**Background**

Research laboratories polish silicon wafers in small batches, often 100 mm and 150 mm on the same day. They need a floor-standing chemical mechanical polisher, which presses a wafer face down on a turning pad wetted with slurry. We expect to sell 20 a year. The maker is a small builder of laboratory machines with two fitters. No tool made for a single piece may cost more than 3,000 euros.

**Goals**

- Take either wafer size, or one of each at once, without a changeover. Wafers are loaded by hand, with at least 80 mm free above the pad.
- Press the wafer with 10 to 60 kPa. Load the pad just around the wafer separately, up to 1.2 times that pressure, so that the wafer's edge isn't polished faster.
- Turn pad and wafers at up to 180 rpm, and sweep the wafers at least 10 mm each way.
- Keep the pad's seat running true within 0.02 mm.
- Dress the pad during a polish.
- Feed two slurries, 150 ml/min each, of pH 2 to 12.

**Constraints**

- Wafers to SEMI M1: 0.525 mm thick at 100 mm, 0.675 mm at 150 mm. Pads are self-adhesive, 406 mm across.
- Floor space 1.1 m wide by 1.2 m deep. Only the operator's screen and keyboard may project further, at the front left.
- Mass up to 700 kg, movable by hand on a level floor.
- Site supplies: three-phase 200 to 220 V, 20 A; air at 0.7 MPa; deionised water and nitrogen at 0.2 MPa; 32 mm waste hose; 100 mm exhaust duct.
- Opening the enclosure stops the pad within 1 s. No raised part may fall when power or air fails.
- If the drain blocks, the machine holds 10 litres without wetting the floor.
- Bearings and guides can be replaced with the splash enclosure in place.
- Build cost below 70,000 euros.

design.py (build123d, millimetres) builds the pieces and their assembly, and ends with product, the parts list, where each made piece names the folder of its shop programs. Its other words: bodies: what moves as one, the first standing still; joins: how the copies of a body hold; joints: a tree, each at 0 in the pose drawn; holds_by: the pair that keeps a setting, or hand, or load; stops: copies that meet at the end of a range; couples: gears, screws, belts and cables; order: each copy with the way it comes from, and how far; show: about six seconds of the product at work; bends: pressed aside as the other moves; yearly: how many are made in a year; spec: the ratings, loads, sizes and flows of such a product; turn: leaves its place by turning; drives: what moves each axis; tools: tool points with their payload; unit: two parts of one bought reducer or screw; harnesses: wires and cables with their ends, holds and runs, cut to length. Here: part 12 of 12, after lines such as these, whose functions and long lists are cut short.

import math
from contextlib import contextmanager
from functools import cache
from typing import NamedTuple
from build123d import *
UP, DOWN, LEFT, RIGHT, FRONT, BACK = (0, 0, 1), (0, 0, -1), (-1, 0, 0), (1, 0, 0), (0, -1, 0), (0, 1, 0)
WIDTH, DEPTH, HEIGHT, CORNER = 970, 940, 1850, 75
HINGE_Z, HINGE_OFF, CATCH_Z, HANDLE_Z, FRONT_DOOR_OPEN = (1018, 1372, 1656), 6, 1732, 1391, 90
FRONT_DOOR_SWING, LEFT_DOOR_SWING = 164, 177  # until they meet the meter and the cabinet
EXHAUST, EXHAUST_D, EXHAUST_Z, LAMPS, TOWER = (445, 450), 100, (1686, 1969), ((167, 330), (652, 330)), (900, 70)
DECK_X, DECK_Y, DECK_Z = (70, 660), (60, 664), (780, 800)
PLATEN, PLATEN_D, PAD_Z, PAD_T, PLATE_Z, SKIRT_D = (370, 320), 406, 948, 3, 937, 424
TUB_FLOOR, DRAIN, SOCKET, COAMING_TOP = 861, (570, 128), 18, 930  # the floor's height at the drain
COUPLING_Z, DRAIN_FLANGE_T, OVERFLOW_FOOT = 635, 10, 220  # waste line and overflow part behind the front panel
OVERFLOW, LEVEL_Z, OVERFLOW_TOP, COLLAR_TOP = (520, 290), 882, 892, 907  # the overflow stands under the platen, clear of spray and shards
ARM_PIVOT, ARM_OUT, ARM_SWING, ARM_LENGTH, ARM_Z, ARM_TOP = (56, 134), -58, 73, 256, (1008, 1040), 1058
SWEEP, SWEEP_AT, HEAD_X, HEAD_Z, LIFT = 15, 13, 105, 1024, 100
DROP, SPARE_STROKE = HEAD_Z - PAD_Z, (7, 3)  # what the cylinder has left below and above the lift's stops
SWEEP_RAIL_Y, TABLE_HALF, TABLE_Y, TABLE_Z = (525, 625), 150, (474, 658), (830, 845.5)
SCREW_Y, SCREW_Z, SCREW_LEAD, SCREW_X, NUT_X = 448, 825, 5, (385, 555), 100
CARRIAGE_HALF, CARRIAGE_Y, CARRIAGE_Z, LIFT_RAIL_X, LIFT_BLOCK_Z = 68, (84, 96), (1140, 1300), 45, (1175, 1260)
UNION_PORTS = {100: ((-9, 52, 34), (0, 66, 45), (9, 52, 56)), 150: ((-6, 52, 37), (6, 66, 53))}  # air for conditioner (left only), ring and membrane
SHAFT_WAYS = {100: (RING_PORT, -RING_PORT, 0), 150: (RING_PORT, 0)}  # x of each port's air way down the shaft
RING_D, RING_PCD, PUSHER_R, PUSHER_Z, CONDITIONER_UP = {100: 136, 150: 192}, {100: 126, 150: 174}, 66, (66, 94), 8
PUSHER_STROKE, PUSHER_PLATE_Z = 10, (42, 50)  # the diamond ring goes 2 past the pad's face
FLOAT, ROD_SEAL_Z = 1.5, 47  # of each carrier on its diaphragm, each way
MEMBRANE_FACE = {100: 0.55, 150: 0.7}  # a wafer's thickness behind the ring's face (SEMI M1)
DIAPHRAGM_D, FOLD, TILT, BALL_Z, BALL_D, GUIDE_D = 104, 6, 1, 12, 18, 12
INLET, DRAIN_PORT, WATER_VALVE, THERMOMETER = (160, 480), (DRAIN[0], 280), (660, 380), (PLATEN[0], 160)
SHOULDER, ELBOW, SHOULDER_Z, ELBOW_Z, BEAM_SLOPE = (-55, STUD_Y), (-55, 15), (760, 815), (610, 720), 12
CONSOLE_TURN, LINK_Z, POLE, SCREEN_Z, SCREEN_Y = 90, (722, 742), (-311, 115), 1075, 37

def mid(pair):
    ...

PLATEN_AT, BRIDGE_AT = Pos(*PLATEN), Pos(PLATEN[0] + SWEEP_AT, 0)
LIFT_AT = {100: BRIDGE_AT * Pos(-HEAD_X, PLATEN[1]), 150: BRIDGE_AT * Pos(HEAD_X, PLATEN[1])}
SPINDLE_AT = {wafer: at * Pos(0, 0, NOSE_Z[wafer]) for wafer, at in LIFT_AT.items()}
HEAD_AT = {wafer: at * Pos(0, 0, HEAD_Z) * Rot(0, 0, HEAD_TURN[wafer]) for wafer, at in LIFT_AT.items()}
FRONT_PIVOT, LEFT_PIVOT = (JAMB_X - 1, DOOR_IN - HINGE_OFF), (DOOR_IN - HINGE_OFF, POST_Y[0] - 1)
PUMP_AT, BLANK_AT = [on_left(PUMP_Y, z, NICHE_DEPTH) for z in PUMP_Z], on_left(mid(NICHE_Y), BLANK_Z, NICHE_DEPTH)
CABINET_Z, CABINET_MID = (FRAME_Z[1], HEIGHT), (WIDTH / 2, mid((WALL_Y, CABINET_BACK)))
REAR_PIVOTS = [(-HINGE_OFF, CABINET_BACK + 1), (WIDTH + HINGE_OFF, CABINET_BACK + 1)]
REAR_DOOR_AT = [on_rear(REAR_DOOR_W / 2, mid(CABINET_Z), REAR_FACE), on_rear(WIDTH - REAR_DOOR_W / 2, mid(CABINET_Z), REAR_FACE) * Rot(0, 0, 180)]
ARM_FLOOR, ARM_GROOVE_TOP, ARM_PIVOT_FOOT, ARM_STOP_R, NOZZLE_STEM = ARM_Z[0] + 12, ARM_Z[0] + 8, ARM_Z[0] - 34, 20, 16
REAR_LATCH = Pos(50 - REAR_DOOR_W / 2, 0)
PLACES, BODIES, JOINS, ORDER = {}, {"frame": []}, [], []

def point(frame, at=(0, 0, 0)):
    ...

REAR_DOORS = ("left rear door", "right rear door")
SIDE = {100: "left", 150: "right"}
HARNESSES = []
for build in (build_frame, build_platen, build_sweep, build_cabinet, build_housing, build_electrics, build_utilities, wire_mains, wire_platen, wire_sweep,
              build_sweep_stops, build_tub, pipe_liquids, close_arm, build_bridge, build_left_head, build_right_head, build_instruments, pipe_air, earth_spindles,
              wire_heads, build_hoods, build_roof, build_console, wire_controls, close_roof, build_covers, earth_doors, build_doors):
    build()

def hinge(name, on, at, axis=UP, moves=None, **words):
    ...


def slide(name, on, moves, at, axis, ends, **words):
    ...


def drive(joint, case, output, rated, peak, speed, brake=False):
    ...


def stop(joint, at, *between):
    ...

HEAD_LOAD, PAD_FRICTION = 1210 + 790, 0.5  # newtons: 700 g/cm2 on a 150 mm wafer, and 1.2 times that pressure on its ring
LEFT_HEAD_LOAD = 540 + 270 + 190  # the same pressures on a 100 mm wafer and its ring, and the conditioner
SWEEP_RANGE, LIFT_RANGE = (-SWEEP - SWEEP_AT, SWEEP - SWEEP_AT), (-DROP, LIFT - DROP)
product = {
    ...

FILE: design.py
    "joints": [
        hinge("platen", "frame", (*PLATEN, DECK_Z[1])),
        slide("sweep", "frame", "bridge", point(BRIDGE_AT, (0, mid(SWEEP_RAIL_Y), TABLE_Z[0])), RIGHT, SWEEP_RANGE),
        hinge("sweep screw", "frame", (SCREW_X[0], SCREW_Y, SCREW_Z), RIGHT),
        *[slide(f"{side} lift", "bridge", f"{side} carriage", point(LIFT_AT[wafer], (0, CARRIAGE_Y[1], mid(LIFT_BLOCK_Z))), UP, LIFT_RANGE) for wafer, side in SIDE.items()],
        *[hinge(f"{side} head", f"{side} carriage", point(SPINDLE_AT[wafer], (0, 0, 44))) for wafer, side in SIDE.items()],
        slide("conditioner", "left head", "conditioner", point(HEAD_AT[100], (0, 0, PUSHER_Z[0])), UP, (-PUSHER_STROKE, 0)),
        slide("gimbal float", "left head", "gimbal float", point(HEAD_AT[100], (0, 0, BALL_Z)), UP, (-FLOAT, FLOAT), holds_by="load"),
        {"name": "carrier tilt", "type": "ball", "on": "gimbal float", "moves": "carrier tilt", "at": point(HEAD_AT[100], (0, 0, BALL_Z)), "axis": list(UP),
         "range": {"tilt": [-TILT, TILT], "lean": [-TILT, TILT], "turn": [-0.8, 0.8]}, "holds_by": "load"},
        slide("carrier float", "right head", "carrier float", point(HEAD_AT[150], (0, 0, 43)), UP, (-FLOAT, FLOAT), holds_by="load"),
        *[hinge(f"pump {k + 1}", "frame", point(at), LEFT) for k, at in enumerate(PUMP_AT)],
        hinge("slurry arm", "frame", (*ARM_PIVOT, ARM_FLOOR), range=[0, ARM_SWING], holds_by=["Arm wave washer-1", "Slurry arm-1"]),
        # A magnet catch and a sill magnet hold each clear door shut; open, it swings free
        hinge("front door", "frame", (*FRONT_PIVOT, HINGE_Z[1]), range=[-FRONT_DOOR_OPEN, FRONT_DOOR_SWING - FRONT_DOOR_OPEN], after={"slurry arm": ARM_SWING}, holds_by="hand"),
        hinge("console arm", "frame", (*SHOULDER, mid(SHOULDER_Z)), range=[-CONSOLE_TURN, 0], holds_by=["Friction washer-1", "Shoulder knuckle-1"]),
        hinge("console", "console arm", (*ELBOW, mid(LINK_Z)), range=[0, CONSOLE_TURN], after={"console arm": -CONSOLE_TURN}, holds_by=["Friction washer-2", "Console link-1"]),
        hinge("left door", "frame", (*LEFT_PIVOT, HINGE_Z[1]), DOWN, range=[0, LEFT_DOOR_SWING], after={"console arm": -CONSOLE_TURN, "console": CONSOLE_TURN}, holds_by="hand"),
        *[hinge(name, "frame", (*pivot, mid(CABINET_Z)), axis, range=[0, 180], after={name.replace("door", "latch"): 90}, holds_by="hand")
          for name, pivot, axis in zip(REAR_DOORS, REAR_PIVOTS, (UP, DOWN))],
        # The tumblers inside a latch hold its plug at both ends of its turn
        *[hinge(name.replace("door", "latch"), name, point(at * REAR_LATCH), BACK, range=[0, 90], holds_by=[f"Latch body-{k}", f"Latch plug-{k}"])
          for name, at, k in zip(REAR_DOORS, REAR_DOOR_AT, (5, 6))],
    ],
    "stops": [
        *[stop("sweep", end, "Sweep table-1", buffer) for end, buffer in zip(SWEEP_RANGE, ("Buffer-2", "Buffer-1"))],
        *[stop(f"{side} lift", end, f"Lift lug-{k + 1}", part) for k, side in enumerate(SIDE.values())
          for end, part in zip(LIFT_RANGE, (f"Hexagon screw M10x25-{k + 1}", "Bridge top-1"))],
        stop("gimbal float", -FLOAT, "Hanger plate-1", "Hanger screw-1"),
        stop("gimbal float", FLOAT, "Hanger plate-1", "Carrier body 100-1"),
        stop("carrier float", -FLOAT, "Outer clamp ring-1", "Carrier housing 150-1"),
        stop("carrier float", FLOAT, "Carrier base 150-1", "Inner clamp ring-1"),
        *[stop("slurry arm", end, "Slurry arm-1", "Dowel 8x24-3") for end in (0, ARM_SWING)],
        *[stop("console arm", end, "Shoulder knuckle-1", "Stop pin-1") for end in (-CONSOLE_TURN, 0)],
        *[stop("console", end, "Console link-1", "Stop pin-3") for end in (0, CONSOLE_TURN)],
        stop("front door", -FRONT_DOOR_OPEN, "Catch strike-1", "Magnet catch-1"),
        stop("left door", 0, "Catch strike-2", "Magnet catch-2"),
    ],
    "bends": [["Rolling diaphragm-1", "Carrier base 150-1"], ["Rolling diaphragm-1", "Outer clamp ring-1"],
              ["Diaphragm 100-1", "Carrier base 100-1"], ["Diaphragm 100-1", "Hanger plate-1"]],
    "couples": [{"follows": "sweep screw", "drive": "sweep", "ratio": -360 / SCREW_LEAD, "between": ["Ball screw-1", "Ball nut-1"], "unit": True}],
    "drives": [
        drive("platen", "Platen motor case-1", "Platen motor shaft-1", 159, 300, 1200),
        drive("sweep", "Sweep motor case-1", "Sweep motor shaft-1", 360, 1080, 20),
        # Lifts at 0.5 MPa; for the heaviest polish they are set to 0.65 MPa, and hold 2200 N with the weight of the head
        *[drive(f"{side} lift", f"Lift cylinder case-{k + 1}", f"Lift cylinder rod-{k + 1}", 1400, 1550, 50, True) for k, side in enumerate(SIDE.values())],
        *[drive(f"{side} head", f"Head motor case-{k + 1}", f"Head motor shaft-{k + 1}", 12, 36, 1200) for k, side in enumerate(SIDE.values())],
        drive("conditioner", "Pusher case-1", "Pusher rod-1", 170, 185, 20),  # all four cylinders at 0.5 MPa, less their springs; one is named
        *[drive(f"pump {k}", f"Pump case-{k}", f"Pump rotor-{k}", 0.4, 0.8, 900) for k in (1, 2)],
    ],
    "tools": [
        {"on": "Polishing pad-1", "at": [PLATEN[0] + HEAD_X, PLATEN[1], PAD_Z], "payload_kg": round(HEAD_LOAD / 9.81)},
        *[{"on": f"Retaining ring {wafer}-1", "at": point(at), "payload_kg": 0.1} for wafer, at in HEAD_AT.items()],
    ],
    # Supplies: 3 x 220 V, 17 A (breaker 20 A) from the boxed mains inlet by main breaker, filter and two contactors to the four servo drives;
    # 24 V, 10 A from the power supply behind a branch breaker, by four 3 A fuses on the interface board; air at 0.7 MPa from its bulkhead.
    # Platen motor, the leak sensor in the drip pan, and the water's inlet valve, which shuts when that is wet: platen drive.
    # Head motors with their lifts' reed switches, and sweep motor with its limit sensors: small drives.
    # Earth: from the inlet by the earth terminals to drives, motors, supply, cabinet and frame, and straight to the rear skin;
    # on from the cabinet to its doors, and from the head motors to the spindles.
    # Lifts and rod locks: dump valve and manifold. Membranes, ring chambers and conditioner: dump valve and a regulator each, by the manifold.
    # Chucking and release: an ejector station and a water trap for each head, on the field supply, worked from the screen with the doors open or shut.
    # Slurry: two bulkheads, a pump each, the arm's nozzles. Water at 0.2 MPa: its bulkhead, the inlet valve, gun, rinse valve and nozzle. Nitrogen: its bulkhead, the gun.
    # Pumps, valves, lamps, fan and tower: drivers on the board. Buttons, pressure switches, the tub's level switch and meter: by the board to the controller.
    # Emergency stop and door switches: safety relay, which drops contactors, drives' torque, pumps, rinse, manifold and dump valve.
    # The drives then short their motors, which stops the platen within half a second; the ejectors run on and hold the wafers.
    "harnesses": HARNESSES,
    "order": ORDER,
    "show": [
        {"move": {"slurry arm": ARM_SWING}, "seconds": 0.6},
        {"move": {"front door": -FRONT_DOOR_OPEN}, "seconds": 0.7},
        {"move": {"left lift": -DROP, "right lift": -DROP, "platen": 90, "left head": 90, "right head": 90, "pump 1": 180}, "seconds": 1.5},
        {"move": {"sweep": -20, "conditioner": -CONDITIONER_UP, "platen": 360, "left head": 360, "right head": 360, "pump 1": 720}, "seconds": 1, "steady": True},
        {"move": {"sweep": 0, "platen": 630, "left head": 630, "right head": 630, "pump 2": 360}, "seconds": 1, "steady": True},
        {"move": {"left lift": 0, "right lift": 0, "conditioner": 0, "platen": 720, "left head": 720, "right head": 720}, "seconds": 1.5},
    ],
    "spec": {
        "grams": 560000,
        "loads": [{"on": "Retaining ring 150-1", "newtons": HEAD_LOAD, "way": list(UP), "at": point(HEAD_AT[150])},  # membrane and chamber air pass it on
                  {"joint": "platen", "newton_metres": round(PAD_FRICTION * (HEAD_LOAD + LEFT_HEAD_LOAD) * HEAD_X / 1000)}],
        "volts": 220, "watts": 5000, "rpm": 200, "bar": 7, "wafer": 150, "range_c": [20, 60],  # the air supply's pressure, the pad's temperature
        "mates": [[f"Membrane {wafer}-1", f"{face} {wafer}", point(at, (0, 0, MEMBRANE_FACE[wafer])), list(DOWN)]
                  for wafer, at in HEAD_AT.items() for face in ("wafer pocket", "wafer chuck")],  # the membrane is the pocket's floor, the ring its wall
        "wetted": ["Polishing pad-1", "Platen plate-1", "Platen-1", "Retaining ring 100-1", "Retaining ring 150-1", "Membrane 100-1", "Membrane 150-1",
                   "Carrier base 100-1", "Carrier base 150-1", "Conditioner holder-1", "Diamond ring-1", "Tub floor-1", "Tub wall-1", "Tub collar-1", "Tub coaming-1",
                   "Drain strainer-1", "Drain pipe-1", "Downpipe-1", "Drain elbow-1", "Drain outlet-1", "Overflow pipe-1", "Tub kerb-1", "Slurry arm-1"],
        "meets": ["slurry", "deionised water"],
        "flows": [{"of": "water", "bar": 0.1, "in": [*DRAIN, TUB_FLOOR - 10], "out": [DRAIN_PORT[0], DEPTH + 15, DRAIN_PORT[1]], "bore": 20},
                  {"of": "water", "bar": 0.1, "in": [*OVERFLOW, OVERFLOW_TOP - 10], "out": [*OVERFLOW, OVERFLOW_FOOT + 10], "bore": 20},
                  {"of": "air", "bar": 0.01, "in": [*EXHAUST, EXHAUST_Z[0] + 10], "out": [*EXHAUST, EXHAUST_Z[1] - 10], "bore": 80},
                  *[{"of": "air", "bar": bar, "in": point(SPINDLE_AT[wafer], (*port[:2], 85)), "out": point(HEAD_AT[wafer], chamber), "bore": 2}  # membranes and ring chambers
                    for wafer in SIDE for port, chamber, bar in ((UNION_PORTS[wafer][-1], (0, 0, 3), 0.7), (UNION_PORTS[wafer][-2], (SHAFT_WAYS[wafer][-2], 0, 34), 1.5))]],
    },
}
